**Eight-legged walking spider kit: product brief**

**Who and why**
- A construction toy for children of eight and over, sold online by our own brand.
- The child builds it, switches it on and sees how turning becomes walking. The working parts should stay in view.
- Most returns of such kits are "it won't walk". Mistakes in building should be hard to make and easy to see.

**What it does**
- Walks straight ahead on eight legs over tables and low rugs. No steering, no payload.
- At least 50 mm/s on a table with a fresh cell.
- Feet lift at least 10 mm at the top of the step.
- Stays standing wherever in its step it is switched off.
- Can be picked up while walking without reaching among the legs.

**Limits**
- Within 180 × 120 × 90 mm (length, width, height) at every point of the step.
- At most 150 g with its cell.
- One AA cell (IEC LR6, up to 14.5 × 50.5 mm), 1.5 V, 0.7 W at the rated load. The child changes it without tools.

**Building it**
- No glue, solder or screwdriver for the buyer.
- Whatever needs fine adjustment or grease arrives finished.

**Delivery and safety**
- The packed kit survives 1 m parcel drops with nothing loose or out of line.
- Indoor use. EN 71 and IEC 62115 apply, including a leg held fast with the power on.

**Business**
- 200,000 kits a year.
- Factory cost at most €3.00 without the cell, for a shop price near €15.
- Processes and suppliers are open.

# The design

**What eight feet have to carry**

I plan on 133 g with the cell, or 1.3 N. Four feet carry 0.33 N each; if two take it all, 0.65 N each. Strength in walking is therefore easy: at the knee a leg sees 6 × 0.65 × 42 / (1.6 × 9²) = 1.3 MPa, and ABS yields near 40. The hard cases are a held leg with the motor on, a child's hands, and a parcel drop. I estimate that walking takes 16 mN m at the main shaft at its peak, still to be tested.

**A step from one turning crank**

A foot must move back along the floor, lift and return. A Jansen linkage does this smoothly but needs six moving links a leg, or 48 in all. A Klann linkage needs four, or 32, and the cost limit settles it.

With a 5.5 mm crank throw, the foot travels about 24 mm between the ends of its stance and lifts about 14 mm. The price is a body that rises and falls about 5 mm in each step.

The two cranks on one gear stand 180 degrees apart. For half a turn the front inner and rear outer legs carry the toy; then the other four take over. So there are always two feet ahead and two behind, on both sides, and it needs no balance when it stops.

**Fitting eight legs into 180 mm**

One front and one rear leg already span 157 mm, so a second pair cannot stand behind the first. Instead, each side has a flat gear case with two legs on its outer face and two on its inner face. Over the pins' finger tabs the toy is 107 mm wide.

A motor on each side would allow steering, which nobody asks for, and would cost a second motor and gearbox. One motor drives both cases through a steel hexagon shaft, 2.5 mm across flats.

The inner pins leave 23 mm between their tips. The motor's spindle alone is 36 mm long, so the motor must lie lengthwise and its drive must turn a corner.

**From 11,000 rpm to a walk**

A 130-size brushed motor gives 11,000 rpm free and 1.2 mN m at stall on 1.5 V. A worm would turn the corner simply, but at about 40% efficiency the rated 18 mN m would ask 18 / (86 × 0.4) = 0.52 mN m of the motor, which then draws 0.65 A, or nearly 1 W. I use a crown gear and two spur stages: 34/8 × 36/8 × 36/8 = 86:1.

- Without the last stage the ratio is 19:1. Stall torque is then 1.2 × 19 = 23 mN m before losses, too close to 16.
- With all three it is 1.2 × 86 = 103 mN m, or about 70 after losses.
- The shaft turns at 128 rpm free. The 16:20 side gears bring the cranks to 102 rpm.
- Two 24 mm strides a turn give 82 mm/s free, and about 60 at the rated load.

The output wheel is the most loaded in the box. At stall its teeth take 70 / 9.2 = 7.6 N. A tooth 1.2 mm high, 0.9 thick and 3.4 wide then sees 6 × 7.6 × 1.2 / (3.4 × 0.9²) = 20 MPa before the notch effect, and acetal yields near 65. Fatigue at the notched root, and in the nylon pinion that drives this wheel, is still to be worked out. Nylon and acetal alternate through the train, so no gear there meshes with its own kind of plastic.

The two intermediate gears turn on fixed 1.5 mm steel dowels. The hexagon shaft runs on acetal journals, because its corners would cut a plastic bore.

**A gearbox that travels closed**

The fine gears and grease are no job for a child. The factory closes them in two clear ABS halves with two screws and two moulded dowels. A tongue hooks over the motor's end cap, to keep the motor in mesh when a parcel is dropped. Ribs in the case stop the wheels endwise.

**Pivots that a child can close**

Thirty-two links need joints without tools. Snap pegs could pull off in play, so most joints are bayonets: a 4.2 mm peg with two ears goes through a keyed eye and is turned. The ears overlap the round hole by 0.7 mm. At the frame, the rocker's swing stops 55 degrees short of the angle that frees it.

Where the rod meets the crank and the lower rocker meets the plate, the child pushes in a pin with a finger tab. Pivots have 0.3 mm of play on the diameter and no bushes, which saves cost. How fast ABS wears on ABS, here and in the side gears, is an open question for a life test before release. If it is too fast, the rods, upper rockers, pivot pins and crank gears must be acetal, and the centre gears, whose hubs turn in the ABS side plates, nylon.

**Making a wrong build visible**

Arrows sunk in the side gears stand tip to tip when a case is in time, and again when it goes on the shaft. The crank gears' two inner wells are closed by the web, so a pin seats only at the full throw. All four side plates are alike, and so are all eight legs; there are no left and right ones to mix up. Each leg has only one knee hole, as the brief asks for only one stride. A second, for a longer stride, would be a trap, as only the instructions could show which one to use.

**Seventy mouldings, twenty-one shapes**

At 200,000 kits a year, injection moulding is the only sensible process for the plastic pieces. Tinted or clear ABS keeps the mechanism in view. Repeating shapes keeps the tools few.

Two small holes under each pair of ears let mould pins reach their undersides without slides. Press fits have small crush ribs, which take up the scatter of the mouldings.

**Cell, wires and handle**

The cell lies in an open cradle on the deck. A conical spring pressed 3.4 mm at 1.5 N/mm holds it with 5.1 N. Both contacts snap into slots in the end walls.

A slide switch sits under the rear. Its 1.5 A rating covers the motor's 1.25 A at stall. The leads come soldered to motor and switch; the child twists the two free ends into the contacts' eyes. The strap keeps the long lead away from the inner cranks.

A loop handle stands over the cell, between the inner legs. Its top is 56 mm above the shaft, 8 mm higher than the hips ever rise. Were it level with them, fingers round its bar would be among the inner hips, about 20 mm from the middle. Only 5 mm is left between the hips' height and the bar, too little for a finger, so a web 2 mm thick fills that gap and the handle is pinched from above. Its feet snap into the deck, and the gearbox then stands 0.35 mm behind them, so the barbs cannot swing out.

**Order of building and service**

The handle goes in first, then the gearbox on two pegs with a strap round it, then switch, cover and contacts. Each gear case is timed and closed, and its legs are hung on it. Both cases go onto the shaft and the deck's posts, and a brace clips them together below. To change the cell, lift it 13 mm and slide it back under the handle.

**Check against the brief**

- **Size:** length and width met, about 157 × 107 mm of 180 × 120. With the body at its highest the shaft is 33.1 mm up, which makes the height 33.1 + 56.2 = 89.3 mm. That is only 0.7 mm inside the limit, so it is to be measured on the first mouldings.
- **Mass:** met by estimate, 133 g of 150; the clutch must keep within the 17 g left.
- **Speed:** about 60 mm/s by calculation; slip and load to be tested, as are a straight course and low rugs.
- **Foot lift:** met, about 14 mm for the 10 asked.
- **Standing when off:** met by the four-foot stance. The motor's own friction, about 0.2 mN m × 86 = 17 mN m at the shaft, also resists sagging.
- **Picking up:** clear of the legs by calculation, as 56 − 48 = 8 mm of the handle stands above the hips at their highest, for fingertips from above. Whether that is grip enough is to be tested with children.
- **Supply:** 0.46 A × 1.5 V = 0.7 W at the rated load; to be confirmed on motors. The cell needs no tool, and the largest, 14.5 × 50.5 mm, fits: the cradle is 15 mm wide, and the spring takes up the length.
- **Working parts in view:** met by the tinted and clear mouldings.
- **Building:** met for glue, solder and screwdriver, and the gearbox arrives greased and closed. Ease and mistakes are to be tested with children.
- **Parcel drops:** to be tested.
- **EN 71 and IEC 62115:** not met yet for a held leg, which needs a slip clutch. The rest is to be tested; the open cell and the gaps between moving links need most attention.
- **Volume:** not shown yet. For 70 × 200,000 = 14 million mouldings a year, the cavities, cycle times and assembly hours must be worked out.
- **Cost:** not costed. The four-link leg, single motor, plain pivots and repeated mouldings serve it; the clutch will add to it. Pieces, tools and factory work must be added up against €3.00 before release.

The main weak spot is the missing slip clutch. A held leg stalls the motor, and only the switch stops the current. I left the clutch out for cost, but the gearbox must have one that holds at 2 × 16 = 32 mN m on the main shaft, as the walking peak of 16 is only an estimate, and slips well below the 70 of a stall. Its place in the train, its spring and its rubbing faces are still to be worked out, and trials must show how far wear, grease and the scatter of the mouldings shift the torque at which it slips. The stall test must still be passed.

The model below still lacks the clutch, and that holds up its release.

design.py (build123d, millimetres) builds the pieces and their assembly, and ends with product, the parts list, where each made piece names the folder of its shop programs. Part 1 of 2:

FILE: design.py
"""Eight-legged walking spider kit: one AA cell, one motor, an 86:1 gearbox and eight Klann legs."""
import math
from itertools import product as every
from types import SimpleNamespace

from build123d import *


# ---- Moulding and fits
DRAFT, SLIGHT_DRAFT = 1, 0.6
SHUT_OFF = 3  # where steel shuts on steel
PLAY, END_PLAY = 0.3, 0.2  # on the diameter of a pivot and along it
SLIP = 0.1  # play of what is pushed in and stays
SNAP_ROOM = 0.2  # past a barb, so that it clicks in across the mouldings' scatter
GRIP, CRUSH_RIB = 0.02, 0.4  # a press fit is only so tight across: crush ribs hold it
RIB_BITE, STEEL_BITE = 0.15, 0.1  # how far each rib is crushed, in a moulded hole and on a steel shaft
LEAD_IN, SEAT_L = 0.4, 2.8

# ---- Klann linkage: x and height from the cross shaft, for a front leg
MODULE, CENTRE_TEETH, CRANK_TEETH = 1, 16, 20
CRANK_AT = (MODULE * (CENTRE_TEETH + CRANK_TEETH) / 2, 0)
THROW = 5.5
UPPER_PIVOT, LOWER_PIVOT = (15.7, 16), (33.5, -10.3)
UPPER_LENGTH, LOWER_LENGTH = 30, 18
ELBOW_AT, ROD_LENGTH = 18, 39.5
THIGH = 26.5
FOOT, FOOT_R = (65, -17.5), 1.7

# ---- Layers of a leg module, outward from its middle plane
MODULE_Y = 32.5
PLATE_IN, PLATE_OUT = 3.5, 5.7
HUB_OUT = PLATE_OUT + END_PLAY
CRANK_HUB_OUT = PLATE_OUT - 2 * END_PLAY  # inside its window at any float, so that the rod passes clear of the gate's stub
LINK_T, EYE_T = 2, 3
FIRST_LAYER = HUB_OUT + END_PLAY  # rod and upper rocker
SECOND_LAYER = FIRST_LAYER + LINK_T + END_PLAY  # leg and lower rocker

# ---- Bayonet pegs and eyes
PEG_D, EAR_D, EAR_AT = 4.2, 1.9, 2
PEG_TOP, EAR_T = 1, 1.6  # above the ears' underside
EAR_CORE_D = 2
PLATE_EAR_ANGLE, KNEE_KEY_ANGLE = 120, -38
EYE_D, BIG_EYE_D = 8.4, 9.6

# ---- Links
BLADE_W, ROD_W, ROD_END_W, LOWER_W = 10, 8, 6.8, 6
LEG_T, LEG_EYE_D, LEG_W = 1.6, 8.8, 9
RIB_W, RIB_TIP_W = 2.8, 1.6

# ---- Tabbed pins
JOURNAL_D = 5.2
CRANK_SHANK_D, CRANK_SHANK_L = 3.2, 8.4
PIVOT_SHANK_D, PIVOT_SHANK_L = 4, 4.4
FLANGE_D, FLANGE_T = 8.6, 1.3
NECK_D, NECK_T = 7.4, 1.7
TAB_W, TAB_T, TAB_L, TAB_R = 6.8, 2.2, 6.5, 2.6

# ---- Side plate
PLATE_BOTTOM, PLATE_FLANK, PLATE_HORN, PLATE_DIP = -16, (31.5, 8.5), (16.5, 23), 18
WINDOW_D, CENTRE_HOLE_D = 17, 6
SOCKET_AT, SOCKET_D, SOCKET_OUT = (7.8, 13.3), 7, 10.5
BOSS_D, COLLAR_D = 7.8, 7.6
POST_D, SPIGOT_L, SPIGOT_CORE_D, SPACER_CORE_D, SPACER_FLOOR = 4, 2.8, 1.7, 3.4, 1.8  # between the plates
NOTCH_AT, NOTCH_LIP = (8.3, -13.5), 0.45
PANEL_DEPTH, PANEL_RIM, PANEL_RIBS, PLATE_BLEND = 0.5, 1.8, (5, 74), 0.6

# ---- Side gears
SIDE_BACKLASH = 0.08  # off each tooth
SIDE_FACE = 2 * (PLATE_IN - END_PLAY)
SHORT_THROW, GEAR_WALL, GEAR_WEB, GEAR_CENTRE_D, PIN_SEAT_L = 4.2, 1.2, 1.6, 2.6, 5.6
GATE_AT, GATE_WELL_D = 2.1, 2.2  # a well for the gate's stub
CENTRE_ARROW, CRANK_ARROW, ARROW_DEPTH, ARROW_SPOKE_W = (5.2, 1), (9.1, 0.7), 0.3, 2.6

# ---- Cross shaft
SHAFT_AF, SHAFT_L, SHAFT_CHAMFER = 2.5, 79, 0.5

# ---- Gearbox train: 34/8 x 36/8 x 36/8 = 86:1
FINE_MODULE, PINION_TEETH, CROWN_TEETH, WHEEL_TEETH = 0.5, 8, 34, 36
SHIFT, FINE_BACKLASH, ROOT_FILLET = 0.4, 0.1, 0.15  # the profile shift keeps the pinions free of undercut
PINION_TIP_R, PINION_ROOT_R = 2.65, 1.5
TIP_REACH, WHEEL_DEPTH = 1.6, 1.2  # a wheel's long teeth end so near its pinion's axis: contact ratio 1.1 with all play taken up
MIDDLE_X, CROWN_SPAN = 11.2, 11  # the wider centres of the last stage thicken the output wheel's teeth
CROWN_X = MIDDLE_X + CROWN_SPAN
# The crown, from the motor's axis towards the far side
CROWN_NOSE, CROWN_TIP, CROWN_ROOT, CROWN_BACK, CROWN_END = -1.8, 1.7, 2.8, 3.8, 4.2
CROWN_OUT_R, CROWN_SECTIONS = 9.2, [(8.1, 0.35, 0.85), (9.15, 0.25, 1.45)]  # radius, land and foot of a tooth
CROWN_FLOAT = 0.05  # to the boss that takes its thrust
# The other wheels, from the motor's axis towards the near side
MIDDLE_WHEEL, MIDDLE_END = (-1, 1), 5.6
OUTPUT_WHEEL = (1.7, 5.1)
GEAR_FLOAT, THRUST_COLLAR = 0.15, 0.3  # each way between the case's stops: the wheels stay 0.4 apart
WHEEL_RIM_R, WHEEL_WEB, MIDDLE_HUB_D = 7, 1.8, 4.6
OUTPUT_WELL_D, GATE_WELL_DEPTH = 6.6, 0.5  # the gates' stubs lie below the wheels' faces
HUB_D, HUB_FLANGE_D, HUB_END, BUSH_START = 5, 7, 12, 6
AXLE_D, AXLE_L, AXLE_PLAY = 1.5, 16, 0.15  # the axles stand still, and the gears turn on them
AXLE_FLOORS = [(CROWN_X, 8.4), (MIDDLE_X, 7.4)]  # where each axle bottoms in the far half
AXLE_OVERLENGTH, POCKET_FLOOR = 0.6, 0.8  # the near pocket takes the longest axle
MOTOR_PINION_L, MOTOR_PINION_GAP, PINION_HUB_D = 3.4, 0.4, 4

# ---- Gearbox case
CASE_REAR, MOTOR_X = -12, 33.5
CASE_H, CASE_W, CASE_WALL = 11.3, 9.5, 1.3  # half height and half width
CASE_INSIDE_R, CASE_OUTSIDE_R, BOSS_ROOT_R = CASE_WALL / 2, 1.8, 0.4  # where walls meet, and at the roots of bosses and ribs
COLLAR_END, TONGUE_W, HOOK_T, HOOK_H = 46, 13, 1.6, 1.5
BEARING_D, BEARING_OUT = 8, 11.1
AXLE_BOSS_D, CORNER_R, SCREW_BLOCK_R = 4.4, 2, 3
CROWN_CLEAR = 4.5  # what stands in the far half beside the crown ends so far from the joint face
OUTPUT_STOP, MIDDLE_STOP = (3.75, 5), (1, 2.1)  # radii of the ribs that stop the two wheels endwise
GUIDE_RIBS, GUIDE_T, GUIDE_W, GUIDE_OUT, GUIDE_AT = (41, 44.5), 1.3, 12, 11.4, 4  # they hold the motor's leads
BELLY_SLOT, BELLY_SLOT_W = (3, 26), 6
CASE_EAR_AT, CASE_EAR_W, CASE_EAR_T, CASE_EAR_TOP, CASE_PEG_D = (10, 12.3), 6.4, 1.9, 10.9, 3
SCREWS_AT, DOWELS_AT = [(-9.1, -8.3), (30.4, 8.3)], [(-9.1, 8.3), (30.4, -8.3)]
SCREW_D, SCREW_L, SCREW_HEAD_D, SCREW_SEAT, PILOT_D, DOWEL_D = 1.7, 10, 3.2, 5.6, 1.4, 1.9

# ---- 130 can motor
MOTOR_D, MOTOR_FLATS, MOTOR_L, CAP_L, CAN_EDGE_R = 20.1, 15.1, 25, 4.8, 0.5
MOTOR_BOSS_D, MOTOR_BOSS_L, TAIL_D, TAIL_L = 6.15, 1.7, 10, 2.3
SPINDLE_D, SPINDLE_OUT, SPINDLE_L = 2, 8, 36
TAG_AT, TAG_OUT = 5.4, 9.2
CRIMP_W, CRIMP_L, CRIMP_T = 1.8, 2.5, 0.5
MOTOR_RPM = 11000
HOOK_X = MOTOR_X + MOTOR_L + PLAY

# ---- Deck, heights from the cross shaft
DECK_UNDER, DECK_TOP = CASE_H, SOCKET_AT[1]
DECK_REAR, DECK_W, DECK_CORNER = -48.5, 27, 5
NOSE_FROM, NOSE_WIDEST, NOSE_W, NOSE_POINT, NOSE_R = 5, 22, 31, 61.5, 8
POST_END = 27.5
GUSSET_T, GUSSET_H = 1.2, 7
CELL_D, CELL_L, CELL_BASE_X = 14.3, 50.3, 17.5  # IEC LR6 (AA)
CELL_Z = DECK_TOP + CELL_D / 2
CRADLE_W, CRADLE_WALL, CRADLE_SIDE_H, CRADLE_END_H = 15, 1.4, 10.3, 12.2
LEAD_D, LEAD_HOLES = 1.2, [(-33, -11), (34, 11.6)]

# ---- Terminals: radius and height of the wire at each half turn, from the coil that lies on the cradle's end wall
WIRE_D, NECK_R, WALL_GRIP = 0.6, 2, 1.6
SLOT_THROAT = 4.3  # the neck, 4.6 across, snaps past it
# Neck, a coil that pinches the wall, and an eye for the lead, with the wire's end turned in
COIL_TAIL = [(NECK_R, 0), (NECK_R, WALL_GRIP / 2), (NECK_R, WALL_GRIP), (3.6, WALL_GRIP), (3.6, WALL_GRIP), (2.4, 2.5), (2, 3.2), (2, 3.2), (1.1, 3.2)]
BUTTON_TURNS, BUTTON_STEP = 8, 0.35  # the plus terminal is a flat spiral that the wall backs
TERMINAL_TURNS = [(NECK_R + k * BUTTON_STEP, 0) for k in range(BUTTON_TURNS, 0, -1)] + COIL_TAIL
# The minus terminal is a stock conical battery spring of one wire, drawn as fitted: 5.1 N on this cell, 3.5 N on the shortest
SPRING_FREE, SPRING_FITTED, CONE_RADII = 9, 5.6, [1.9, 2.3, 2.7, 3.1, 3.5, 4, 4.5]
SPRING_CONE = [(radius, SPRING_FITTED * (k / (len(CONE_RADII) - 1) - 1)) for k, radius in enumerate(CONE_RADII)]
SPRING_TURNS = [(1.1, -SPRING_FITTED), (1.5, -SPRING_FITTED), *SPRING_CONE, SPRING_CONE[-1], *COIL_TAIL]
MINUS_X, PLUS_X = CELL_BASE_X + SPRING_FITTED + WIRE_D / 2, CELL_BASE_X - CELL_L - WIRE_D / 2
FRONT_WALL_X, REAR_WALL_X = MINUS_X + WALL_GRIP / 2, PLUS_X - WALL_GRIP / 2

# ---- Slide switch and its cover
SWITCH_X, SWITCH_HOLES, SWITCH_PEG_D = -42.5, 16, 2.2
SWITCH_FLANGE, SWITCH_BODY = (5.8, 20.5, 0.4), (5.6, 10.6, 5)  # under the cover
SWITCH_PIN, SWITCH_PITCH = (0.5, 1.4, 3), 3
KNOB, KNOB_H, KNOB_TRAVEL = 3, 7, 3
COVER_WALL, COVER_H, COVER_ROOM, COVER_FLANGE = 1.2, 11, (6.1, 11.1), (8.7, 21.2, 1.8)
COVER_BOSS_D, COVER_BOSS_H = 4.6, 3.8  # the pegs grip over their whole seat in these
SEAT_H = 2

# ---- Handle: across and height of its middle line
HANDLE_D, HANDLE_COLLAR_D = 3.4, 4.4
HANDLE_FOOT_Y, HANDLE_TOP_Y, HANDLE_KINK, HANDLE_TOP, HANDLE_BEND = 12.2, 9.8, (28.5, 35), 54.5, 4
HANDLE_WEB_UNDER, HANDLE_WEB_T = 48, 2  # the web for a pinch from above ends level with the hips at their highest
# Each foot snaps outward under its socket; the gearbox then stands behind its heel and locks it
HANDLE_BARB, HANDLE_TIP = 0.7, 6.4
HANDLE_SLOT_IN, HANDLE_SOCKET_IN = CRADLE_W / 2 + CRADLE_WALL + 0.05, CASE_W + 0.25
HANDLE_HEEL = HANDLE_SLOT_IN + HANDLE_BARB + SNAP_ROOM  # heel and barb pass the deck's slot together, with room to spare
HANDLE_SOCKET_UNDER, HANDLE_SOCKET_WALL = 8.8, 1.4

# ---- Gearbox strap
STRAP_X, STRAP_W, STRAP_T, STRAP_SPLAY, STRAP_HOOK = 24.5, 10, 1.6, 1.5, 0.8
STRAP_KNEE = (4, 7)  # its legs lie on the gearbox up to the knee, so that a hook takes 8 N to free

# ---- Cross brace
BRACE_W, BRACE_T, BRACE_WAIST, BRACE_BAR = 19.6, 3.2, 4.4, 2.4
PRONG_D, PRONG_END, RING_D, RING_W = 2.8, 39.5, 3.8, 1.2

ON_FLOOR = (Align.CENTER, Align.CENTER, Align.MIN)


def polar(radius, angle, centre=(0, 0)):
    return centre[0] + radius * math.cos(math.radians(angle)), centre[1] + radius * math.sin(math.radians(angle))


def bearing(start, end):
    return math.degrees(math.atan2(end[1] - start[1], end[0] - start[0]))


def meet(a, reach_a, b, reach_b):
    """Where two links from a and b meet, to the left of the line from a to b."""
    span = math.dist(a, b)
    return polar(reach_a, bearing(a, b) + math.degrees(math.acos((reach_a**2 + span**2 - reach_b**2) / (2 * reach_a * span))), a)


def klann(crank_angle):
    """The pivots and link angles of a front leg."""
    pin = polar(THROW, crank_angle, CRANK_AT)
    elbow = meet(pin, ELBOW_AT, LOWER_PIVOT, LOWER_LENGTH)
    knee = polar(ROD_LENGTH, bearing(pin, elbow), pin)
    hip = meet(UPPER_PIVOT, UPPER_LENGTH, knee, THIGH)
    foot = polar(math.hypot(*FOOT), bearing(hip, knee) + bearing((0, 0), FOOT), hip)
    return SimpleNamespace(pin=pin, elbow=elbow, knee=knee, hip=hip, foot=foot, rod=bearing(pin, knee), leg=bearing(hip, knee),
                           upper=bearing(UPPER_PIVOT, hip), lower=bearing(LOWER_PIVOT, elbow))


OUTER_POSE, INNER_POSE = klann(180), klann(0)
SHAFT_Z = FOOT_R - min(OUTER_POSE.foot[1], INNER_POSE.foot[1])


def pair(point):
    return [point, (-point[0], point[1])]


def level(z):
    return Plane.XY.offset(z)


def slope(height, angle):
    return height * math.tan(math.radians(angle))


# ---- Shared features

def gear_outline(module, teeth, tip_r, root_r, thickness, first=0):
    """Involute teeth of 20 degrees, so thick at the pitch circle; the first stands at that angle."""
    pitch_r = module * teeth / 2
    base_r = pitch_r * math.cos(math.radians(20))
    start_r = base_r if base_r > root_r + ROOT_FILLET else root_r

    def half(radius):
        roll = [math.acos(min(base_r / r, 1)) for r in (pitch_r, radius)]
        return math.degrees(thickness / (2 * pitch_r) + math.tan(roll[0]) - roll[0] - math.tan(roll[1]) + roll[1])

    left, right = ([polar(r, way * half(r)) for r in (start_r, 0.6 * start_r + 0.4 * tip_r, tip_r)] for way in (1, -1))
    with BuildSketch() as tooth:
        with BuildLine():
            ThreePointArc(*left)
            ThreePointArc(*right)
            ThreePointArc(left[2], (tip_r, 0), right[2])
            Polyline(left[0], polar(0.9 * root_r, half(start_r)), polar(0.9 * root_r, -half(start_r)), right[0])
        make_face()
    with BuildSketch() as outline:
        Circle(root_r)
        with PolarLocations(0, teeth, start_angle=first):
            add(tooth.sketch)
    return outline.sketch


def side_teeth(teeth, first=0):
    return gear_outline(MODULE, teeth, MODULE * (teeth / 2 + 1), MODULE * (teeth / 2 - 1.25), MODULE * math.pi / 2 - SIDE_BACKLASH, first)


def fine_teeth(teeth, tip_r, root_r, thickness, first):
    with BuildSketch() as outline:
        add(gear_outline(FINE_MODULE, teeth, tip_r, root_r, thickness, first))
        fillet(outline.vertices().filter_by(lambda v: math.hypot(v.X, v.Y) < root_r + 0.01), ROOT_FILLET)
    return outline.sketch


PINION_THICKNESS = FINE_MODULE * (math.pi / 2 + slope(2 * SHIFT, 20))


def pinion_teeth(first=0):
    return fine_teeth(PINION_TEETH, PINION_TIP_R, PINION_ROOT_R, PINION_THICKNESS, first)


def wheel_teeth(centres):
    """A wheel whose teeth fill the gaps of a pinion at that distance, less the backlash."""
    span, standard = FINE_MODULE * (PINION_TEETH + WHEEL_TEETH), math.radians(20)
    working = math.acos(span * math.cos(standard) / (2 * centres))
    gain = span * (math.tan(working) - working - math.tan(standard) + standard)
    thickness = FINE_MODULE * math.pi + gain - PINION_THICKNESS - FINE_BACKLASH
    return fine_teeth(WHEEL_TEETH, centres - TIP_REACH, centres - TIP_REACH - WHEEL_DEPTH, thickness, 180 / WHEEL_TEETH)


def keyhole():
    """A pivot hole with two ways for the ears of a bayonet peg."""
    with BuildSketch() as hole:
        Circle((PEG_D + PLAY) / 2)
        SlotCenterToCenter(2 * EAR_AT, EAR_D + PLAY)
    return hole.sketch


def bayonet_peg(height):
    """A peg whose two ears begin at that height."""
    with BuildPart() as peg:
        with BuildSketch():
            Circle(PEG_D / 2 + slope(height - LINK_T / 2, SLIGHT_DRAFT))
        extrude(amount=height + PEG_TOP, taper=SLIGHT_DRAFT)
        with BuildSketch(level(height)):
            with Locations(*pair((EAR_AT, 0))):
                Circle(EAR_D / 2)
        extrude(amount=EAR_T)
        fillet(peg.edges().group_by(Axis.Z)[-1], LEAD_IN)
    return peg.part


def ear_cores(height):
    """The two holes through which the mould reaches under a peg's ears."""
    with BuildPart() as cores:
        with Locations(*pair((EAR_AT, 0))):
            Cone(EAR_CORE_D / 2 + slope(height, SHUT_OFF), EAR_CORE_D / 2, height, align=ON_FLOOR)
    return cores.part


def bore(diameter, depth):
    """A hole downward from z = 0: a lead-in, a slight taper if it is deep, then a straight seat."""
    r, taper_l = diameter / 2, depth - SEAT_L - LEAD_IN
    taper = [(r, SEAT_L - depth), (r + slope(taper_l, SLIGHT_DRAFT), -LEAD_IN)] if taper_l > 0 else [(r, -LEAD_IN)]
    with BuildPart() as hole:
        with BuildSketch(Plane.XZ):
            Polygon((0, 0), (0, -depth), (r, -depth), *taper, (r + LEAD_IN / 2, 0), align=None)
        revolve(axis=Axis.Z)
    return hole.part


def crush_ribs(crest_r, way, count=4, first=0):
    """Vee ribs with their crests on that radius, pointing outward (1) or inward (-1)."""
    with BuildSketch() as ribs:
        with PolarLocations(crest_r - way * CRUSH_RIB, count, start_angle=first):
            RegularPolygon(CRUSH_RIB, 4)
    return ribs.sketch


def ribbed_peg(hole_d, length, seat_l=SEAT_L):
    """A peg from z = 0 upward for that hole. Only the seat at its tip grips, with a lead-in and four crush ribs."""
    r = (hole_d + GRIP) / 2
    with BuildPart() as peg:
        Cylinder((hole_d - SLIP) / 2, length, align=ON_FLOOR)
        with BuildSketch(level(length - seat_l)):
            Circle(r)
            add(crush_ribs(hole_d / 2 + RIB_BITE, 1))
        extrude(amount=seat_l)
        with BuildSketch(Plane.XZ):
            Polygon((r - LEAD_IN / 2, length), (r + LEAD_IN, length), (r + LEAD_IN, length - 3 * LEAD_IN), align=None)
        revolve(axis=Axis.Z, mode=Mode.SUBTRACT)
    return peg.part


def ribbed_hole(shaft_d):
    """A hole that grips a round steel shaft."""
    with BuildSketch() as hole:
        Circle((shaft_d - GRIP) / 2)
        add(crush_ribs(shaft_d / 2 - STEEL_BITE, -1), mode=Mode.SUBTRACT)
    return hole.sketch


def mouth(diameter):
    """The lead-in of a hole that runs upward from z = 0: its ribs begin inside it."""
    return Solid.make_cone(diameter / 2 + LEAD_IN / 2, diameter / 2 - STEEL_BITE - 0.05, 1.5 * LEAD_IN)


def outside_corners(part):
    """The edges at which two faces of a solid meet in a ridge."""
    def ridge(edge):
        one, other = (face.normal_at(edge @ 0.5) for face in part.faces() if edge in face.edges())
        return one.get_angle(other) > 30 and not part.is_inside(edge @ 0.5 + (one - other) * 0.02)

    return part.edges().filter_by(ridge)


def arcs_at(part, z, *radii):
    """The round edges of those radii that lie at that height."""
    return part.edges().filter_by(GeomType.CIRCLE).filter_by(lambda edge: abs(edge.center().Z - z) < 0.01 and round(edge.radius, 2) in radii)


def rounded_off(faces, radius):
    """The faces with their narrow corners rounded away."""
    return [Face(face.outer_wire().offset_2d(-radius).offset_2d(radius)) for face in faces]


# ---- Legs

LINK_PEG_H = LINK_T + EYE_T + 2 * END_PLAY
PLATE_PEG_H = SECOND_LAYER - PLATE_IN
PLATE_PEGS = [Location((x, y, PLATE_IN), math.copysign(PLATE_EAR_ANGLE, x)) for x, y in pair(UPPER_PIVOT)]
UPPER_PEGS = [(UPPER_LENGTH, 0)]
ROD_PEGS = [(ELBOW_AT, 0), (ROD_LENGTH, 0)]


def leg_band(hip_w, knee_w, tip_w):
    """A band along the leg's arc, with round ends."""
    chord, shin = bearing((0, 0), FOOT), bearing((THIGH, 0), FOOT)
    stations = [((0, 0), chord - shin, hip_w), ((THIGH, 0), shin - chord, knee_w), (FOOT, shin + chord, tip_w)]
    back, belly = ([polar(way * width / 2, turn + 90, at) for at, turn, width in stations] for way in (1, -1))
    with BuildSketch() as band:
        with BuildLine():
            ThreePointArc(*back)
            ThreePointArc(*belly)
            for k, way in ((0, -1), (2, 1)):
                at, turn, width = stations[k]
                ThreePointArc(back[k], polar(way * width / 2, turn, at), belly[k])
        make_face()
    return band.sketch


def make_leg():
    with BuildPart() as leg:
        extrude(leg_band(LEG_EYE_D - 0.4, LEG_W, 2 * FOOT_R), amount=LEG_T / 2, both=True)
        extrude(leg_band(RIB_W, RIB_W, RIB_TIP_W), amount=EYE_T / 2, both=True)
        with BuildSketch():
            Circle(LEG_EYE_D / 2)
            with Locations((THIGH, 0)):
                Circle(EYE_D / 2)
        extrude(amount=EYE_T / 2, both=True)
        with BuildSketch():
            add(keyhole())
            with Locations((THIGH, 0)):
                add(keyhole(), rotation=KNEE_KEY_ANGLE)
        extrude(amount=EYE_T, both=True, mode=Mode.SUBTRACT)
    return leg.part


def blade(length, end_w, middle_w):
    """A link with round ends and bowed sides, from the origin along X."""
    lean = 2 * math.degrees(math.atan2(middle_w - end_w, length))
    near, far = polar(end_w / 2, 90 + lean), polar(end_w / 2, 90 - lean, (length, 0))
    with BuildSketch() as outline:
        with BuildLine():
            for way in (1, -1):
                ThreePointArc((near[0], way * near[1]), (length / 2, way * middle_w / 2), (far[0], way * far[1]))
            ThreePointArc(near, (-end_w / 2, 0), (near[0], -near[1]))
            ThreePointArc(far, (length + end_w / 2, 0), (far[0], -far[1]))
        make_face()
    return outline.sketch


def make_upper_rocker():
    with BuildPart() as rocker:
        extrude(blade(UPPER_LENGTH, EYE_D, BLADE_W), amount=LINK_T)
        fillet(rocker.edges().group_by(Axis.Z)[-1], LEAD_IN)
        extrude(keyhole(), amount=LINK_T, mode=Mode.SUBTRACT)
        with Locations(*UPPER_PEGS):
            add(bayonet_peg(LINK_PEG_H))
            add(ear_cores(LINK_PEG_H), mode=Mode.SUBTRACT)
    return rocker.part


def make_connecting_rod():
    with BuildPart() as rod:
        with BuildSketch() as outline:
            add(blade(ROD_LENGTH, ROD_END_W, ROD_W))
            Circle(BIG_EYE_D / 2)
            with Locations(ROD_PEGS[1]):
                Circle(EYE_D / 2)
            fillet(outline.vertices().filter_by(lambda v: abs(v.Y) > 1), 2)
        extrude(amount=LINK_T)
        fillet(rod.edges().group_by(Axis.Z)[-1], LEAD_IN)
        Hole((JOURNAL_D + PLAY) / 2)
        with Locations(*ROD_PEGS):
            add(bayonet_peg(LINK_PEG_H))
            add(ear_cores(LINK_PEG_H), mode=Mode.SUBTRACT)
    return rod.part


def make_lower_rocker():
    with BuildPart() as rocker:
        with BuildSketch():
            Circle(BIG_EYE_D / 2)
            with Locations((LOWER_LENGTH, 0)):
                Circle(EYE_D / 2)
        extrude(amount=EYE_T / 2, both=True)
        fillet(rocker.edges().filter_by(GeomType.CIRCLE), LEAD_IN)
        with Locations((LOWER_LENGTH / 2, 0)):
            Box(LOWER_LENGTH, LOWER_W, LINK_T)
        Hole((JOURNAL_D + PLAY) / 2)
        with BuildSketch():
            with Locations((LOWER_LENGTH, 0)):
                add(keyhole())
        extrude(amount=EYE_T, both=True, mode=Mode.SUBTRACT)
    return rocker.part


def tabbed_pin(shank_d, shank_l, journal_l):
    """The shoulder that seats is at z = 0; the finger tab lies in the XZ plane."""
    head = journal_l + FLANGE_T + NECK_T
    with BuildPart() as pin:
        with BuildSketch(Plane.XZ):
            Polygon((0, 0), (JOURNAL_D / 2, 0), (JOURNAL_D / 2, journal_l),
                    (FLANGE_D / 2, journal_l), (FLANGE_D / 2, journal_l + FLANGE_T), (NECK_D / 2, journal_l + FLANGE_T), (NECK_D / 2, head), (0, head), align=None)
        revolve(axis=Axis.Z)
        add(ribbed_peg(shank_d, shank_l), rotation=(180, 0, 0))
        with BuildSketch(Plane.XZ) as tab:
            with Locations((0, head - NECK_T / 2)):
                Rectangle(TAB_W, TAB_L + NECK_T / 2, align=(Align.CENTER, Align.MIN))
            fillet(tab.vertices().group_by(Axis.Y)[-1], TAB_R)
        extrude(amount=TAB_T / 2, both=True)
    return pin.part


def make_crank_pin():
    return tabbed_pin(CRANK_SHANK_D, CRANK_SHANK_L, SECOND_LAYER - CRANK_HUB_OUT)


def make_pivot_pin():
    return tabbed_pin(PIVOT_SHANK_D, PIVOT_SHANK_L, EYE_T + 2 * END_PLAY)


# ---- Side gear cases

def plate_outline(inset=0):
    corner_r = LOWER_PIVOT[1] - PLATE_BOTTOM
    shoulder = polar(corner_r, 10, LOWER_PIVOT)
    with BuildSketch() as outline:
        with BuildLine():
            Line((0, PLATE_BOTTOM), (LOWER_PIVOT[0], PLATE_BOTTOM))
            RadiusArc((LOWER_PIVOT[0], PLATE_BOTTOM), shoulder, -corner_r)
            ThreePointArc(shoulder, PLATE_FLANK, PLATE_HORN)
            mirror(about=Plane.YZ)
            ThreePointArc(PLATE_HORN, (0, PLATE_DIP), pair(PLATE_HORN)[1])
        make_face()
        fillet(outline.vertices().group_by(Axis.Y)[-1], 3)
        if inset:
            offset(amount=-inset)
    return outline.sketch


def plate_panels():
    """The sunk panels between the rims and ribs of a side plate."""
    with BuildSketch() as panels:
        add(plate_outline(PANEL_RIM))
        with Locations((0, PLATE_DIP - PANEL_RIM - 0.2)):
            Rectangle(2 * PLATE_HORN[0], PLATE_HORN[1], align=(Align.CENTER, Align.MIN), mode=Mode.SUBTRACT)
        for places, diameter in ((pair(CRANK_AT), WINDOW_D), ([(0, 0)], CENTRE_HOLE_D), (pair(LOWER_PIVOT), BOSS_D), (pair(SOCKET_AT), SOCKET_D),
                                 (pair(UPPER_PIVOT), COLLAR_D), (pair(NOTCH_AT), PRONG_D)):
            with Locations(*places):
                Circle(diameter / 2 + PANEL_RIM, mode=Mode.SUBTRACT)
        for way, end in every((1, -1), [(0, 0), LOWER_PIVOT, NOTCH_AT, SOCKET_AT, UPPER_PIVOT, *[polar(22, angle, CRANK_AT) for angle in PANEL_RIBS]]):
            with Locations((way * CRANK_AT[0], 0)):
                Rectangle(math.dist(CRANK_AT, end), PANEL_RIM * (3 if end == SOCKET_AT else 1), rotation=90 - way * (90 - bearing(CRANK_AT, end)), align=(Align.MIN, Align.CENTER), mode=Mode.SUBTRACT)
    return [face.fillet_2d(0.5, face.vertices()) for face in panels.faces() if face.area > 15]


def make_side_plate():
    """Spigots on the +X side and sockets on the -X side, so that two alike plates close a case."""
    lower_out = SECOND_LAYER - END_PLAY
    with BuildPart() as plate:
        with BuildSketch(level(PLATE_IN)):
            add(plate_outline())
        extrude(amount=PLATE_OUT - PLATE_IN)
        fillet(plate.edges().group_by(Axis.Z)[-1], PLATE_BLEND)
        with BuildSketch(level(PLATE_IN)):
            with Locations(*pair(CRANK_AT)):
                Circle(WINDOW_D / 2)
            Circle(CENTRE_HOLE_D / 2)
            # Notches for the brace: a round-ended mouth lies inboard of each seat, so that the prong springs past a lip
            with Locations(*pair(NOTCH_AT)):
                Circle((PRONG_D + SLIP) / 2)
            mouth_r, drop = (PRONG_D + SLIP) / 2 + SLIP, NOTCH_AT[1] - PLATE_BOTTOM
            with Locations(*pair((NOTCH_AT[0] - NOTCH_LIP - SLIP, NOTCH_AT[1]))):
                Circle(mouth_r)
                Polygon((-mouth_r, 0), (-mouth_r, -drop / 2), (-mouth_r - 1.5 * NOTCH_LIP, -drop), (mouth_r + 1.5 * NOTCH_LIP, -drop),
                        (mouth_r, -drop / 2), (mouth_r, 0), align=None)
        extrude(amount=PLATE_OUT - PLATE_IN, mode=Mode.SUBTRACT)
        with BuildSketch(level(PLATE_IN), level(PLATE_OUT - PANEL_DEPTH)):
            add(plate_panels())
        extrude(amount=PANEL_DEPTH, mode=Mode.SUBTRACT)
        # Sockets for the deck's posts and bosses for the pivot pins, each with a spacer behind it
        for at, diameter, out, tip in ((SOCKET_AT, SOCKET_D, SOCKET_OUT, MODULE_Y - POST_END), (LOWER_PIVOT, BOSS_D, lower_out, lower_out - PIVOT_SHANK_L)):
            for face, amount in ((PLATE_OUT, out - PLATE_OUT), (PLATE_IN, -PLATE_IN)):
                with BuildSketch(level(face)):
                    with Locations(*pair(at)):
                        Circle(diameter / 2)
                extrude(amount=amount, taper=DRAFT)
            spigot_at, socket_at = pair(at)
            with Locations(Location((*spigot_at, 0), (180, 0, 0))):
                add(ribbed_peg(POST_D, SPIGOT_L))
            with Locations((*spigot_at, -SPIGOT_L)):
                Cylinder(SPIGOT_CORE_D / 2, SPIGOT_L, align=ON_FLOOR, mode=Mode.SUBTRACT)
            with Locations(Location((*socket_at, 0), (180, 0, 0))):
                add(bore(POST_D, SPIGOT_L + END_PLAY), mode=Mode.SUBTRACT)
            with Locations(*pair(at)):
                with Locations((0, 0, out)):
                    add(bore(POST_D, out - tip + END_PLAY), mode=Mode.SUBTRACT)
                with Locations((0, 0, SPACER_FLOOR)):
                    Cone(SPACER_CORE_D / 2 - slope(tip - SPACER_FLOOR, DRAFT), SPACER_CORE_D / 2, tip - SPACER_FLOOR, align=ON_FLOOR, mode=Mode.SUBTRACT)
        # Bayonet pegs for the upper rockers
        with Locations(*PLATE_PEGS):
            Cylinder(COLLAR_D / 2, HUB_OUT - PLATE_IN, align=ON_FLOOR)
            add(bayonet_peg(PLATE_PEG_H))
            add(ear_cores(PLATE_PEG_H), mode=Mode.SUBTRACT)
    return plate.part


PIN_HOLES, BLIND_HOLES = pair((THROW, 0)), [(0, SHORT_THROW), (0, -SHORT_THROW)]


def hub_faces(out):
    return [level(out), Plane((0, 0, -out), x_dir=(1, 0, 0), z_dir=(0, 0, -1))]


def gear_bore(diameter, seat):
    """A hole through a crank gear: straight for the seat in its middle, and opening towards a lead-in at each end."""
    r, neck = diameter / 2, CRANK_HUB_OUT - LEAD_IN
    side = [(r, seat / 2), (r + slope(neck - seat / 2, SLIGHT_DRAFT), neck), (r + LEAD_IN / 2, CRANK_HUB_OUT), (0, CRANK_HUB_OUT)]
    with BuildPart() as hole:
        with BuildSketch(Plane.XZ):
            Polygon(*[(x, -z) for x, z in reversed(side)], *side, align=None)
        revolve(axis=Axis.Z)
    return hole.part


def crank_gear_holes():
    with BuildPart() as holes:
        with Locations(*PIN_HOLES):
            add(gear_bore(CRANK_SHANK_D, PIN_SEAT_L))
        add(gear_bore(GEAR_CENTRE_D, GEAR_WEB))
    return holes.part


def timing_arrows(at, size):
    """Two arrows that point outward along X, sunk in both faces of a side gear."""
    with BuildPart() as arrows:
        with BuildSketch(level(-SIDE_FACE / 2), level(SIDE_FACE / 2 - ARROW_DEPTH)):
            with PolarLocations(at, 2):
                RegularPolygon(size, 3)
        extrude(amount=ARROW_DEPTH)
    return arrows.part


def make_crank_gear():
    hub_r = (WINDOW_D - PLAY) / 2
    with BuildSketch() as pockets:
        Circle(hub_r - GEAR_WALL)
        with Locations(*PIN_HOLES, *BLIND_HOLES):
            Circle(CRANK_SHANK_D / 2 + GEAR_WALL, mode=Mode.SUBTRACT)
        Circle(GEAR_CENTRE_D / 2 + 2 * GEAR_WALL, mode=Mode.SUBTRACT)
        Rectangle(2 * GEAR_WALL, WINDOW_D, mode=Mode.SUBTRACT)
    with BuildPart() as gear:
        with BuildSketch(level(-SIDE_FACE / 2)):
            add(side_teeth(CRANK_TEETH))
        extrude(amount=SIDE_FACE, taper=SLIGHT_DRAFT)
        Cylinder(hub_r, 2 * CRANK_HUB_OUT)
        chamfer(gear.edges().group_by(Axis.Z)[0] + gear.edges().group_by(Axis.Z)[-1], 0.3)
        for face in hub_faces(CRANK_HUB_OUT):
            with BuildSketch(face.reverse()):
                add(rounded_off(pockets.faces(), 0.55))
            extrude(amount=CRANK_HUB_OUT - GEAR_WEB / 2, taper=DRAFT, mode=Mode.SUBTRACT)
            # The web closes the two inner holes, so that a crank pin seats only in the right ones
            with BuildSketch(face.reverse()):
                with Locations(*BLIND_HOLES):
                    Circle(CRANK_SHANK_D / 2)
            extrude(amount=CRANK_HUB_OUT - GEAR_WEB / 2, taper=DRAFT, mode=Mode.SUBTRACT)
        add(timing_arrows(*CRANK_ARROW), mode=Mode.SUBTRACT)
        with BuildSketch(level(-CRANK_HUB_OUT)):
            SlotCenterPoint((GATE_AT / 2, 0), (GATE_AT, 0), GATE_WELL_D)
        extrude(amount=GATE_WELL_DEPTH, taper=SHUT_OFF, mode=Mode.SUBTRACT)
        add(crank_gear_holes(), mode=Mode.SUBTRACT)
    return gear.part


def hexagon_bore():
    """The centre gear's bore, which opens from its middle towards both ends."""
    with BuildPart() as hole:
        for face in hub_faces(HUB_OUT):
            with BuildSketch(face.reverse()):
                RegularPolygon((SHAFT_AF + SLIP) / 2 + slope(HUB_OUT, SLIGHT_DRAFT), 6, major_radius=False)
            extrude(amount=HUB_OUT, taper=SLIGHT_DRAFT)
    return hole.part


def make_centre_gear():
    hub_r = (CENTRE_HOLE_D - PLAY) / 2
    with BuildSketch() as pockets:
        Circle(MODULE * (CENTRE_TEETH / 2 - 1.25) - GEAR_WALL)
        Circle(hub_r + 0.4, mode=Mode.SUBTRACT)
        Rectangle(WINDOW_D, ARROW_SPOKE_W, mode=Mode.SUBTRACT)
        Rectangle(GEAR_WALL, WINDOW_D, mode=Mode.SUBTRACT)
    with BuildPart() as gear:
        with BuildSketch(level(-SIDE_FACE / 2)):
            add(side_teeth(CENTRE_TEETH, 180 / CENTRE_TEETH))
        extrude(amount=SIDE_FACE, taper=SLIGHT_DRAFT)
        Cylinder(hub_r, 2 * HUB_OUT)
        chamfer(gear.edges().group_by(Axis.Z)[0] + gear.edges().group_by(Axis.Z)[-1], 0.3)
        for face in hub_faces(HUB_OUT):
            with BuildSketch(face.reverse().offset(HUB_OUT - SIDE_FACE / 2)):
                add(rounded_off(pockets.faces(), 0.5))
            extrude(amount=(SIDE_FACE - GEAR_WEB) / 2, taper=DRAFT, mode=Mode.SUBTRACT)
        add(timing_arrows(*CENTRE_ARROW), mode=Mode.SUBTRACT)
        add(hexagon_bore(), mode=Mode.SUBTRACT)
    return gear.part


def make_cross_brace():
    end = MODULE_Y - PLATE_OUT - END_PLAY
    with BuildPart() as brace:
        with BuildSketch():
            Polygon((BRACE_W / 2, -end), (BRACE_W / 2, BRACE_BAR - end), (BRACE_WAIST / 2, -2), (BRACE_WAIST / 2, 2), (BRACE_W / 2, end - BRACE_BAR), (BRACE_W / 2, end),
                    (0, end), (0, -end), align=None)
            Polygon((0, 4), (BRACE_W / 2 - BRACE_BAR - 0.2, end - BRACE_BAR), (0, end - BRACE_BAR), align=None, mode=Mode.SUBTRACT)
            Polygon((0, -4), (0, BRACE_BAR - end), (BRACE_W / 2 - BRACE_BAR - 0.2, BRACE_BAR - end), align=None, mode=Mode.SUBTRACT)
            mirror(about=Plane.YZ)
        extrude(amount=BRACE_T / 2, both=True)
        fillet(brace.edges().group_by(Axis.Z)[0] + brace.edges().group_by(Axis.Z)[-1], 0.8)
        # Prongs, with a ring behind each side plate
        for x, way in every((NOTCH_AT[0], -NOTCH_AT[0]), (1, -1)):
            with Locations(Plane((x, 0, 0), z_dir=(0, way, 0))):
                with Locations((0, 0, end - BRACE_BAR / 2)):
                    Cylinder(PRONG_D / 2, PRONG_END - end + BRACE_BAR / 2, align=ON_FLOOR)
                with Locations(*[(0, 0, MODULE_Y + side * (PLATE_IN - END_PLAY - RING_W / 2)) for side in (1, -1)]):
                    Cylinder(RING_D / 2, RING_W)
            # A flat lets the prong's stiff root pass the inner plate's lip
            with Locations((x + math.copysign(PRONG_D - NOTCH_LIP - SLIP / 2, x), way * (MODULE_Y - (PLATE_IN + PLATE_OUT) / 2), 0)):
                Box(PRONG_D, PLATE_OUT - PLATE_IN + 2 * END_PLAY, PRONG_D, mode=Mode.SUBTRACT)
        fillet(brace.edges().group_by(Axis.Y)[0] + brace.edges().group_by(Axis.Y)[-1], 0.6)
    return brace.part


# ---- Gearbox

def make_cross_shaft():
    corner = SHAFT_AF / math.sqrt(3)
    with BuildPart() as shaft:
        with BuildSketch():
            RegularPolygon(SHAFT_AF / 2, 6, major_radius=False)
        extrude(amount=SHAFT_L / 2, both=True)
        with BuildSketch(Plane.XZ):
            for way in (1, -1):
                Polygon((corner - SHAFT_CHAMFER, way * SHAFT_L / 2), (corner + SHAFT_CHAMFER, way * SHAFT_L / 2),
                        (corner + SHAFT_CHAMFER, way * (SHAFT_L / 2 - 2 * SHAFT_CHAMFER)), align=None)
        revolve(axis=Axis.Z, mode=Mode.SUBTRACT)
    return shaft.part


def make_motor_pinion():
    """Pressed on until its hub is flush with the end of the spindle."""
    length = SPINDLE_OUT - MOTOR_BOSS_L - MOTOR_PINION_GAP
    with BuildPart() as pinion:
        extrude(pinion_teeth(180 / PINION_TEETH), amount=MOTOR_PINION_L)
        with BuildSketch(level(MOTOR_PINION_L)):
            Circle(PINION_HUB_D / 2)
        extrude(amount=length - MOTOR_PINION_L)
        extrude(ribbed_hole(SPINDLE_D), amount=length, mode=Mode.SUBTRACT)
        add(mouth(SPINDLE_D), mode=Mode.SUBTRACT)
    return pinion.part


def running_bore(start, end):
    """The bore of a gear that turns on its axle, with a lead-in at the end that goes on first."""
    r, way = (AXLE_D + AXLE_PLAY) / 2, math.copysign(1, end - start)
    with BuildPart() as hole:
        with BuildSketch(Plane.XZ):
            Polygon((0, start), (r + LEAD_IN / 2, start), (r, start + way * LEAD_IN), (r, end), (0, end), align=None)
        revolve(axis=Axis.Z)
    return hole.part


def make_crown_gear():
    """Its pinion stands inside the crown; the collar on its back takes the thrust of the motor's teeth."""
    with BuildPart() as tooth:
        for radius, land, foot in CROWN_SECTIONS:
            with BuildSketch(Plane.YZ.offset(radius)):
                Polygon((-land / 2, CROWN_TIP), (land / 2, CROWN_TIP), (foot / 2, CROWN_ROOT), (-foot / 2, CROWN_ROOT), align=None)
        loft(ruled=True)
    with BuildPart() as gear:
        with BuildSketch(level(CROWN_ROOT)):
            Circle(CROWN_OUT_R)
        extrude(amount=CROWN_BACK - CROWN_ROOT)
        with PolarLocations(0, CROWN_TEETH, start_angle=180 / CROWN_TEETH):
            add(tooth.part)
        with BuildSketch(level(CROWN_ROOT)):
            add(pinion_teeth())
        extrude(amount=CROWN_NOSE + THRUST_COLLAR - CROWN_ROOT)
        for radius, end in ((PINION_ROOT_R - 0.05, CROWN_NOSE), (AXLE_BOSS_D / 2 - LEAD_IN, CROWN_END)):
            with BuildSketch(level(CROWN_ROOT)):
                Circle(radius)
            extrude(amount=end - CROWN_ROOT)
        add(running_bore(CROWN_END, CROWN_NOSE), mode=Mode.SUBTRACT)
    return gear.part


def make_middle_gear():
    with BuildPart() as gear:
        for teeth, start, end in ((wheel_teeth(CROWN_SPAN), *MIDDLE_WHEEL), (pinion_teeth(), MIDDLE_WHEEL[1], MIDDLE_END - THRUST_COLLAR)):
            with BuildSketch(level(start)):
                add(teeth)
            extrude(amount=end - start)
        with BuildSketch(level(MIDDLE_END)):
            Circle(PINION_ROOT_R - 0.05)
        extrude(amount=-THRUST_COLLAR)
        # The web is sunk, and so is the gate's stub on it
        with BuildSketch(level(MIDDLE_WHEEL[0])):
            Circle(WHEEL_RIM_R)
            Circle(MIDDLE_HUB_D / 2, mode=Mode.SUBTRACT)
        extrude(amount=GATE_WELL_DEPTH, mode=Mode.SUBTRACT)
        add(running_bore(MIDDLE_WHEEL[0], MIDDLE_END), mode=Mode.SUBTRACT)
    return gear.part


def shaft_hub(start):
    """A flanged journal that is pressed on the hexagon shaft."""
    with BuildPart() as hub:
        for diameter, end in ((HUB_FLANGE_D, CASE_W - CASE_WALL - GEAR_FLOAT), (HUB_D, HUB_END)):
            with BuildSketch(level(start)):
                Circle(diameter / 2)
            extrude(amount=end - start)
        chamfer(hub.edges().group_by(Axis.Z)[-1], 0.3)
    return hub.part


def shaft_seat(start):
    """A ribbed hexagon with a lead-in for the shaft at its inner end; beyond its grip it opens a little."""
    with BuildPart() as seat:
        with BuildSketch(level(start)):
            RegularPolygon((SHAFT_AF - GRIP) / 2, 6, major_radius=False)
            add(crush_ribs(SHAFT_AF / 2 - STEEL_BITE, -1, 6, 30), mode=Mode.SUBTRACT)
        extrude(amount=HUB_END - BUSH_START)
        if start < BUSH_START:
            with BuildSketch(level(start + HUB_END - BUSH_START)):
                RegularPolygon((SHAFT_AF + SLIP) / 2, 6, major_radius=False)
            extrude(amount=BUSH_START - start, taper=-SLIGHT_DRAFT)
        with BuildSketch(level(start)):
            RegularPolygon((SHAFT_AF + LEAD_IN) / 2, 6, major_radius=False)
        extrude(amount=1.5 * LEAD_IN, taper=30)
    return seat.part


def make_output_gear():
    """The case holds it endwise, so its place along the shaft sets no clearance."""
    well_floor = OUTPUT_WHEEL[0] + GATE_WELL_DEPTH
    with BuildPart() as gear:
        with BuildSketch(level(OUTPUT_WHEEL[0])):
            add(wheel_teeth(MIDDLE_X))
        extrude(amount=OUTPUT_WHEEL[1] - OUTPUT_WHEEL[0])
        with BuildSketch(level(OUTPUT_WHEEL[1])):
            Circle(WHEEL_RIM_R)
        extrude(amount=OUTPUT_WHEEL[0] + WHEEL_WEB - OUTPUT_WHEEL[1], mode=Mode.SUBTRACT)
        add(shaft_hub(well_floor))
        # A well for the gate's stub
        with BuildSketch(level(OUTPUT_WHEEL[0])):
            Circle(OUTPUT_WELL_D / 2)
        extrude(amount=GATE_WELL_DEPTH, mode=Mode.SUBTRACT)
        add(shaft_seat(well_floor), mode=Mode.SUBTRACT)
    return gear.part


def make_shaft_bush():
    """It lies in the far half while the shaft is pushed through it, until the output gear meets its stop."""
    with BuildPart() as bush:
        add(shaft_hub(BUSH_START))
        add(shaft_seat(BUSH_START), mode=Mode.SUBTRACT)
    return bush.part


def motor_section(grow=0, flats=MOTOR_FLATS):
    with BuildSketch() as section:
        Circle(MOTOR_D / 2 + grow)
        Rectangle(2 * MOTOR_D, flats, mode=Mode.INTERSECT)
    return section.sketch


def corner_blocks(radius):
    with BuildSketch() as blocks:
        with Locations(*[(x + math.copysign(radius, x), y + math.copysign(radius, y)) for x, y in SCREWS_AT + DOWELS_AT]):
            RectangleRounded(4 * radius, 4 * radius, radius)
    return blocks.sketch


def gearbox_rooms(up):
    """The gear chamber with a block in each corner, the motor's seat with the hole for its boss, and the slot in the belly."""
    front_in, floor = MOTOR_X - MOTOR_BOSS_L, CASE_W - CASE_WALL
    with BuildPart() as chamber:
        with BuildSketch():
            with Locations(((CASE_REAR + CASE_WALL + front_in) / 2, 0)):
                Rectangle(front_in - CASE_REAR - CASE_WALL, 2 * (CASE_H - CASE_WALL))
        extrude(amount=floor, taper=DRAFT)
        with BuildSketch(level(floor).reverse()):
            add(corner_blocks(CORNER_R))
        extrude(amount=floor, taper=SLIGHT_DRAFT, mode=Mode.SUBTRACT)
        if up < 0:  # in the far half the blocks are wider round the screws' heads
            with BuildSketch(level(floor).reverse()):
                add(corner_blocks(SCREW_BLOCK_R))
            extrude(amount=floor - CROWN_CLEAR, taper=SLIGHT_DRAFT, mode=Mode.SUBTRACT)
        fillet(outside_corners(chamber.part).filter_by(lambda edge: edge.center().Z > 0.01), CASE_INSIDE_R)
    with BuildPart() as seat:
        with BuildSketch(Plane.YZ.offset(front_in)):
            add(motor_section(0.05, MOTOR_FLATS + 0.1))
        extrude(amount=HOOK_X - front_in)
        split(bisect_by=Plane((MOTOR_X, 0, MOTOR_FLATS / 2), z_dir=(1, 0, -slope(1, SLIGHT_DRAFT))))
        split(bisect_by=Plane.XY)
        fillet(seat.faces().sort_by(Axis.X)[0].edges().sort_by(Axis.Z)[1:], CAN_EDGE_R)
        with BuildSketch(Plane.YZ.offset(front_in - 1)):
            Circle(MOTOR_BOSS_D / 2 + 0.05)
        extrude(amount=MOTOR_BOSS_L + 2)
    with BuildPart() as slot:
        with BuildSketch():
            with Locations((sum(BELLY_SLOT) / 2, -up * CASE_H)):
                Rectangle(BELLY_SLOT[1] - BELLY_SLOT[0], 3 * CASE_WALL)
        extrude(amount=BELLY_SLOT_W / 2, taper=SHUT_OFF)
    return [chamber.part, seat.part, slot.part]

def ear_pin(up):
    """The hole in a gearbox ear, carried on outward."""
    with BuildPart() as pin:
        with BuildSketch(Plane((CASE_EAR_AT[0], up * (CASE_EAR_TOP - CASE_EAR_T), CASE_EAR_AT[1]), z_dir=(0, up, 0))):
            Circle(CASE_PEG_D / 2)
        extrude(amount=2 * CASE_H)
    return pin.part


def axle_pocket(depth):
    """A blind hole downward from z = 0, with crush ribs in its seat. It only narrows on the way in, so that its core pin draws."""
    seat_l = min(SEAT_L, depth - LEAD_IN)
    with BuildPart() as pocket:
        add(bore(AXLE_D - GRIP, depth))
        with BuildSketch(level(-depth)):
            add(crush_ribs(AXLE_D / 2 - STEEL_BITE, -1))
        extrude(amount=seat_l, mode=Mode.SUBTRACT)
        with Locations(Location((0, 0, seat_l - depth), (180, 0, 0))):
            Cone((AXLE_D - GRIP) / 2, AXLE_D / 2 - STEEL_BITE - 0.05, LEAD_IN, align=ON_FLOOR)
    return pocket.part


def gearbox_half(up, axle_seats):
    """One half, open at z = 0; up is the way along Y to the deck. axle_seats: x, top of the boss and floor of the pocket, for each axle."""
    front_in, floor = MOTOR_X - MOTOR_BOSS_L, CASE_W - CASE_WALL
    with BuildPart() as half:
        with BuildSketch():
            with Locations(((CASE_REAR + MOTOR_X) / 2, 0)):
                RectangleRounded(MOTOR_X - CASE_REAR, 2 * CASE_H, 2)
        extrude(amount=CASE_W, taper=DRAFT)
        fillet(half.edges().group_by(Axis.Z)[-1], CASE_OUTSIDE_R)
        # Collar round the motor
        with BuildSketch(Plane.YZ.offset(front_in)):
            add(motor_section(CASE_H - MOTOR_D / 2 - 0.05, MOTOR_FLATS + 2 * HOOK_T))
            Rectangle(2 * MOTOR_D, MOTOR_D, align=(Align.CENTER, Align.MIN), mode=Mode.INTERSECT)
        extrude(amount=COLLAR_END - front_in)
        split(bisect_by=Plane((COLLAR_END, 0, 0), z_dir=(-1, 0, -slope(1, DRAFT))))
        add(gearbox_rooms(up), mode=Mode.SUBTRACT)
        # Bearing of the cross shaft and pockets for the axles
        with BuildSketch(level(CASE_W)):
            Circle(BEARING_D / 2)
        extrude(amount=BEARING_OUT - CASE_W, taper=DRAFT)
        Hole((HUB_D + END_PLAY) / 2)
        for x, top, bottom in axle_seats:
            for face, end in ((floor, top), (CASE_W, bottom + POCKET_FLOOR)):
                if round(end - face, 2) * (face - (floor + CASE_W) / 2) > 0:
                    with BuildSketch(level(face)):
                        with Locations((x, 0)):
                            Circle(AXLE_BOSS_D / 2)
                    extrude(amount=end - face, taper=DRAFT)
            with Locations(Location((x, 0, top), (180, 0, 0))):
                add(axle_pocket(bottom - top), mode=Mode.SUBTRACT)
        fillet(arcs_at(half.part, floor, AXLE_BOSS_D / 2) + arcs_at(half.part, CASE_W, AXLE_BOSS_D / 2, BEARING_D / 2), BOSS_ROOT_R)
        # Ear for the deck's peg
        with BuildPart(mode=Mode.PRIVATE) as ear:
            with BuildSketch(level(floor)):
                with Locations((CASE_EAR_AT[0], up * (CASE_EAR_TOP - CASE_EAR_T / 2))):
                    Rectangle(CASE_EAR_W, CASE_EAR_T)
            extrude(amount=CASE_EAR_AT[1] + CASE_EAR_W / 2 - floor, taper=SLIGHT_DRAFT)
            fillet(ear.edges().filter_by(Axis.Y).group_by(Axis.Z)[-1], CASE_EAR_W / 2 - 0.3)
            add(ear_pin(up), mode=Mode.SUBTRACT)
        add(ear.part)
        fillet(half.edges().filter_by(Axis.X).sort_by_distance((CASE_EAR_AT[0], up * (CASE_EAR_TOP - CASE_EAR_T), CASE_W))[0], CASE_INSIDE_R)
    return half.part


def make_near_gearbox_half():
    inner, outer = MOTOR_FLATS / 2 + 0.05, MOTOR_FLATS / 2 + HOOK_T
    tops = (GEAR_FLOAT - CROWN_NOSE, MIDDLE_END + GEAR_FLOAT)
    with BuildPart() as half:
        add(gearbox_half(1, [(x, top, AXLE_L - far + AXLE_OVERLENGTH) for (x, far), top in zip(AXLE_FLOORS, tops)]))
        # Tongue that hooks over the motor's end cap
        with BuildSketch(Plane.XZ) as tongue:
            Polygon((COLLAR_END - 1, inner), (HOOK_X, inner), (HOOK_X, inner - HOOK_H + LEAD_IN), (HOOK_X + LEAD_IN, inner - HOOK_H),
                    (HOOK_X + HOOK_T, inner - HOOK_H), (HOOK_X + HOOK_T - 0.1, outer), (COLLAR_END - 1, outer), align=None)
            fillet(tongue.vertices().sort_by_distance((HOOK_X, inner, 0))[0], BOSS_ROOT_R)
        extrude(amount=TONGUE_W / 2, both=True)
        with BuildSketch():
            with Locations(*SCREWS_AT):
                Circle(PILOT_D / 2)
        extrude(amount=CASE_W - 2 * CASE_WALL, taper=SLIGHT_DRAFT, mode=Mode.SUBTRACT)
        with BuildSketch():
            with Locations(*DOWELS_AT):
                Circle(DOWEL_D / 2)
        extrude(amount=-2)
        chamfer(half.edges().group_by(Axis.Z)[0], 0.3)
        with BuildSketch(level(CASE_W)):
            with Locations(*DOWELS_AT):
                Circle(1)
        extrude(amount=2 - CASE_W, taper=SLIGHT_DRAFT, mode=Mode.SUBTRACT)
    return half.part


def make_far_gearbox_half():
    tops, flat = (CROWN_END + CROWN_FLOAT, CROWN_CLEAR), MOTOR_FLATS / 2 + HOOK_T
    with BuildPart() as half:
        add(gearbox_half(-1, [(x, top, far) for (x, far), top in zip(AXLE_FLOORS, tops)]))
        # End stops of the output and middle wheels: half rings, each on the side away from the next wheel
        for x, (inner, outer), root, face in ((0, OUTPUT_STOP, CASE_W - CASE_WALL, OUTPUT_WHEEL[0]), (MIDDLE_X, MIDDLE_STOP, CROWN_CLEAR, MIDDLE_WHEEL[0])):
            with BuildSketch(level(root)):
                with Locations((x, 0)):
                    Circle(outer)
                    Circle(inner, mode=Mode.SUBTRACT)
                    Rectangle(outer, 2 * outer, align=(Align.MAX, Align.CENTER), mode=Mode.INTERSECT)
            extrude(amount=GEAR_FLOAT - face - root, taper=SLIGHT_DRAFT)
        fillet(arcs_at(half.part, CASE_W - CASE_WALL, OUTPUT_STOP[1]), BOSS_ROOT_R)
        # Notched ribs on the collar guide the motor's leads
        with BuildSketch(level(flat)):
            with Locations(*[(x, 0) for x in GUIDE_RIBS]):
                Rectangle(GUIDE_T, GUIDE_W)
        extrude(amount=GUIDE_OUT - flat, taper=DRAFT)
        fillet(half.edges().filter_by(Axis.Y).filter_by(lambda edge: abs(edge.length - GUIDE_W) < 0.01), BOSS_ROOT_R)
        with BuildSketch(level(CASE_W)):
            with Locations((sum(GUIDE_RIBS) / 2, GUIDE_AT), (sum(GUIDE_RIBS) / 2, -GUIDE_AT)):
                Rectangle(GUIDE_RIBS[1] - GUIDE_RIBS[0] + 2 * GUIDE_T, LEAD_D + SLIP)
        extrude(amount=GUIDE_OUT - CASE_W, mode=Mode.SUBTRACT)
        with BuildSketch(level(CASE_W)):
            with Locations(*SCREWS_AT, *DOWELS_AT):
                Circle(SCREW_HEAD_D / 2 + 0.25)
        extrude(amount=SCREW_SEAT - CASE_W, taper=SLIGHT_DRAFT, mode=Mode.SUBTRACT)
        with BuildSketch():
            with Locations(*SCREWS_AT, *DOWELS_AT):
                Circle((DOWEL_D + SLIP) / 2)
        extrude(amount=SCREW_SEAT, taper=-SLIGHT_DRAFT, mode=Mode.SUBTRACT)
    return half.part
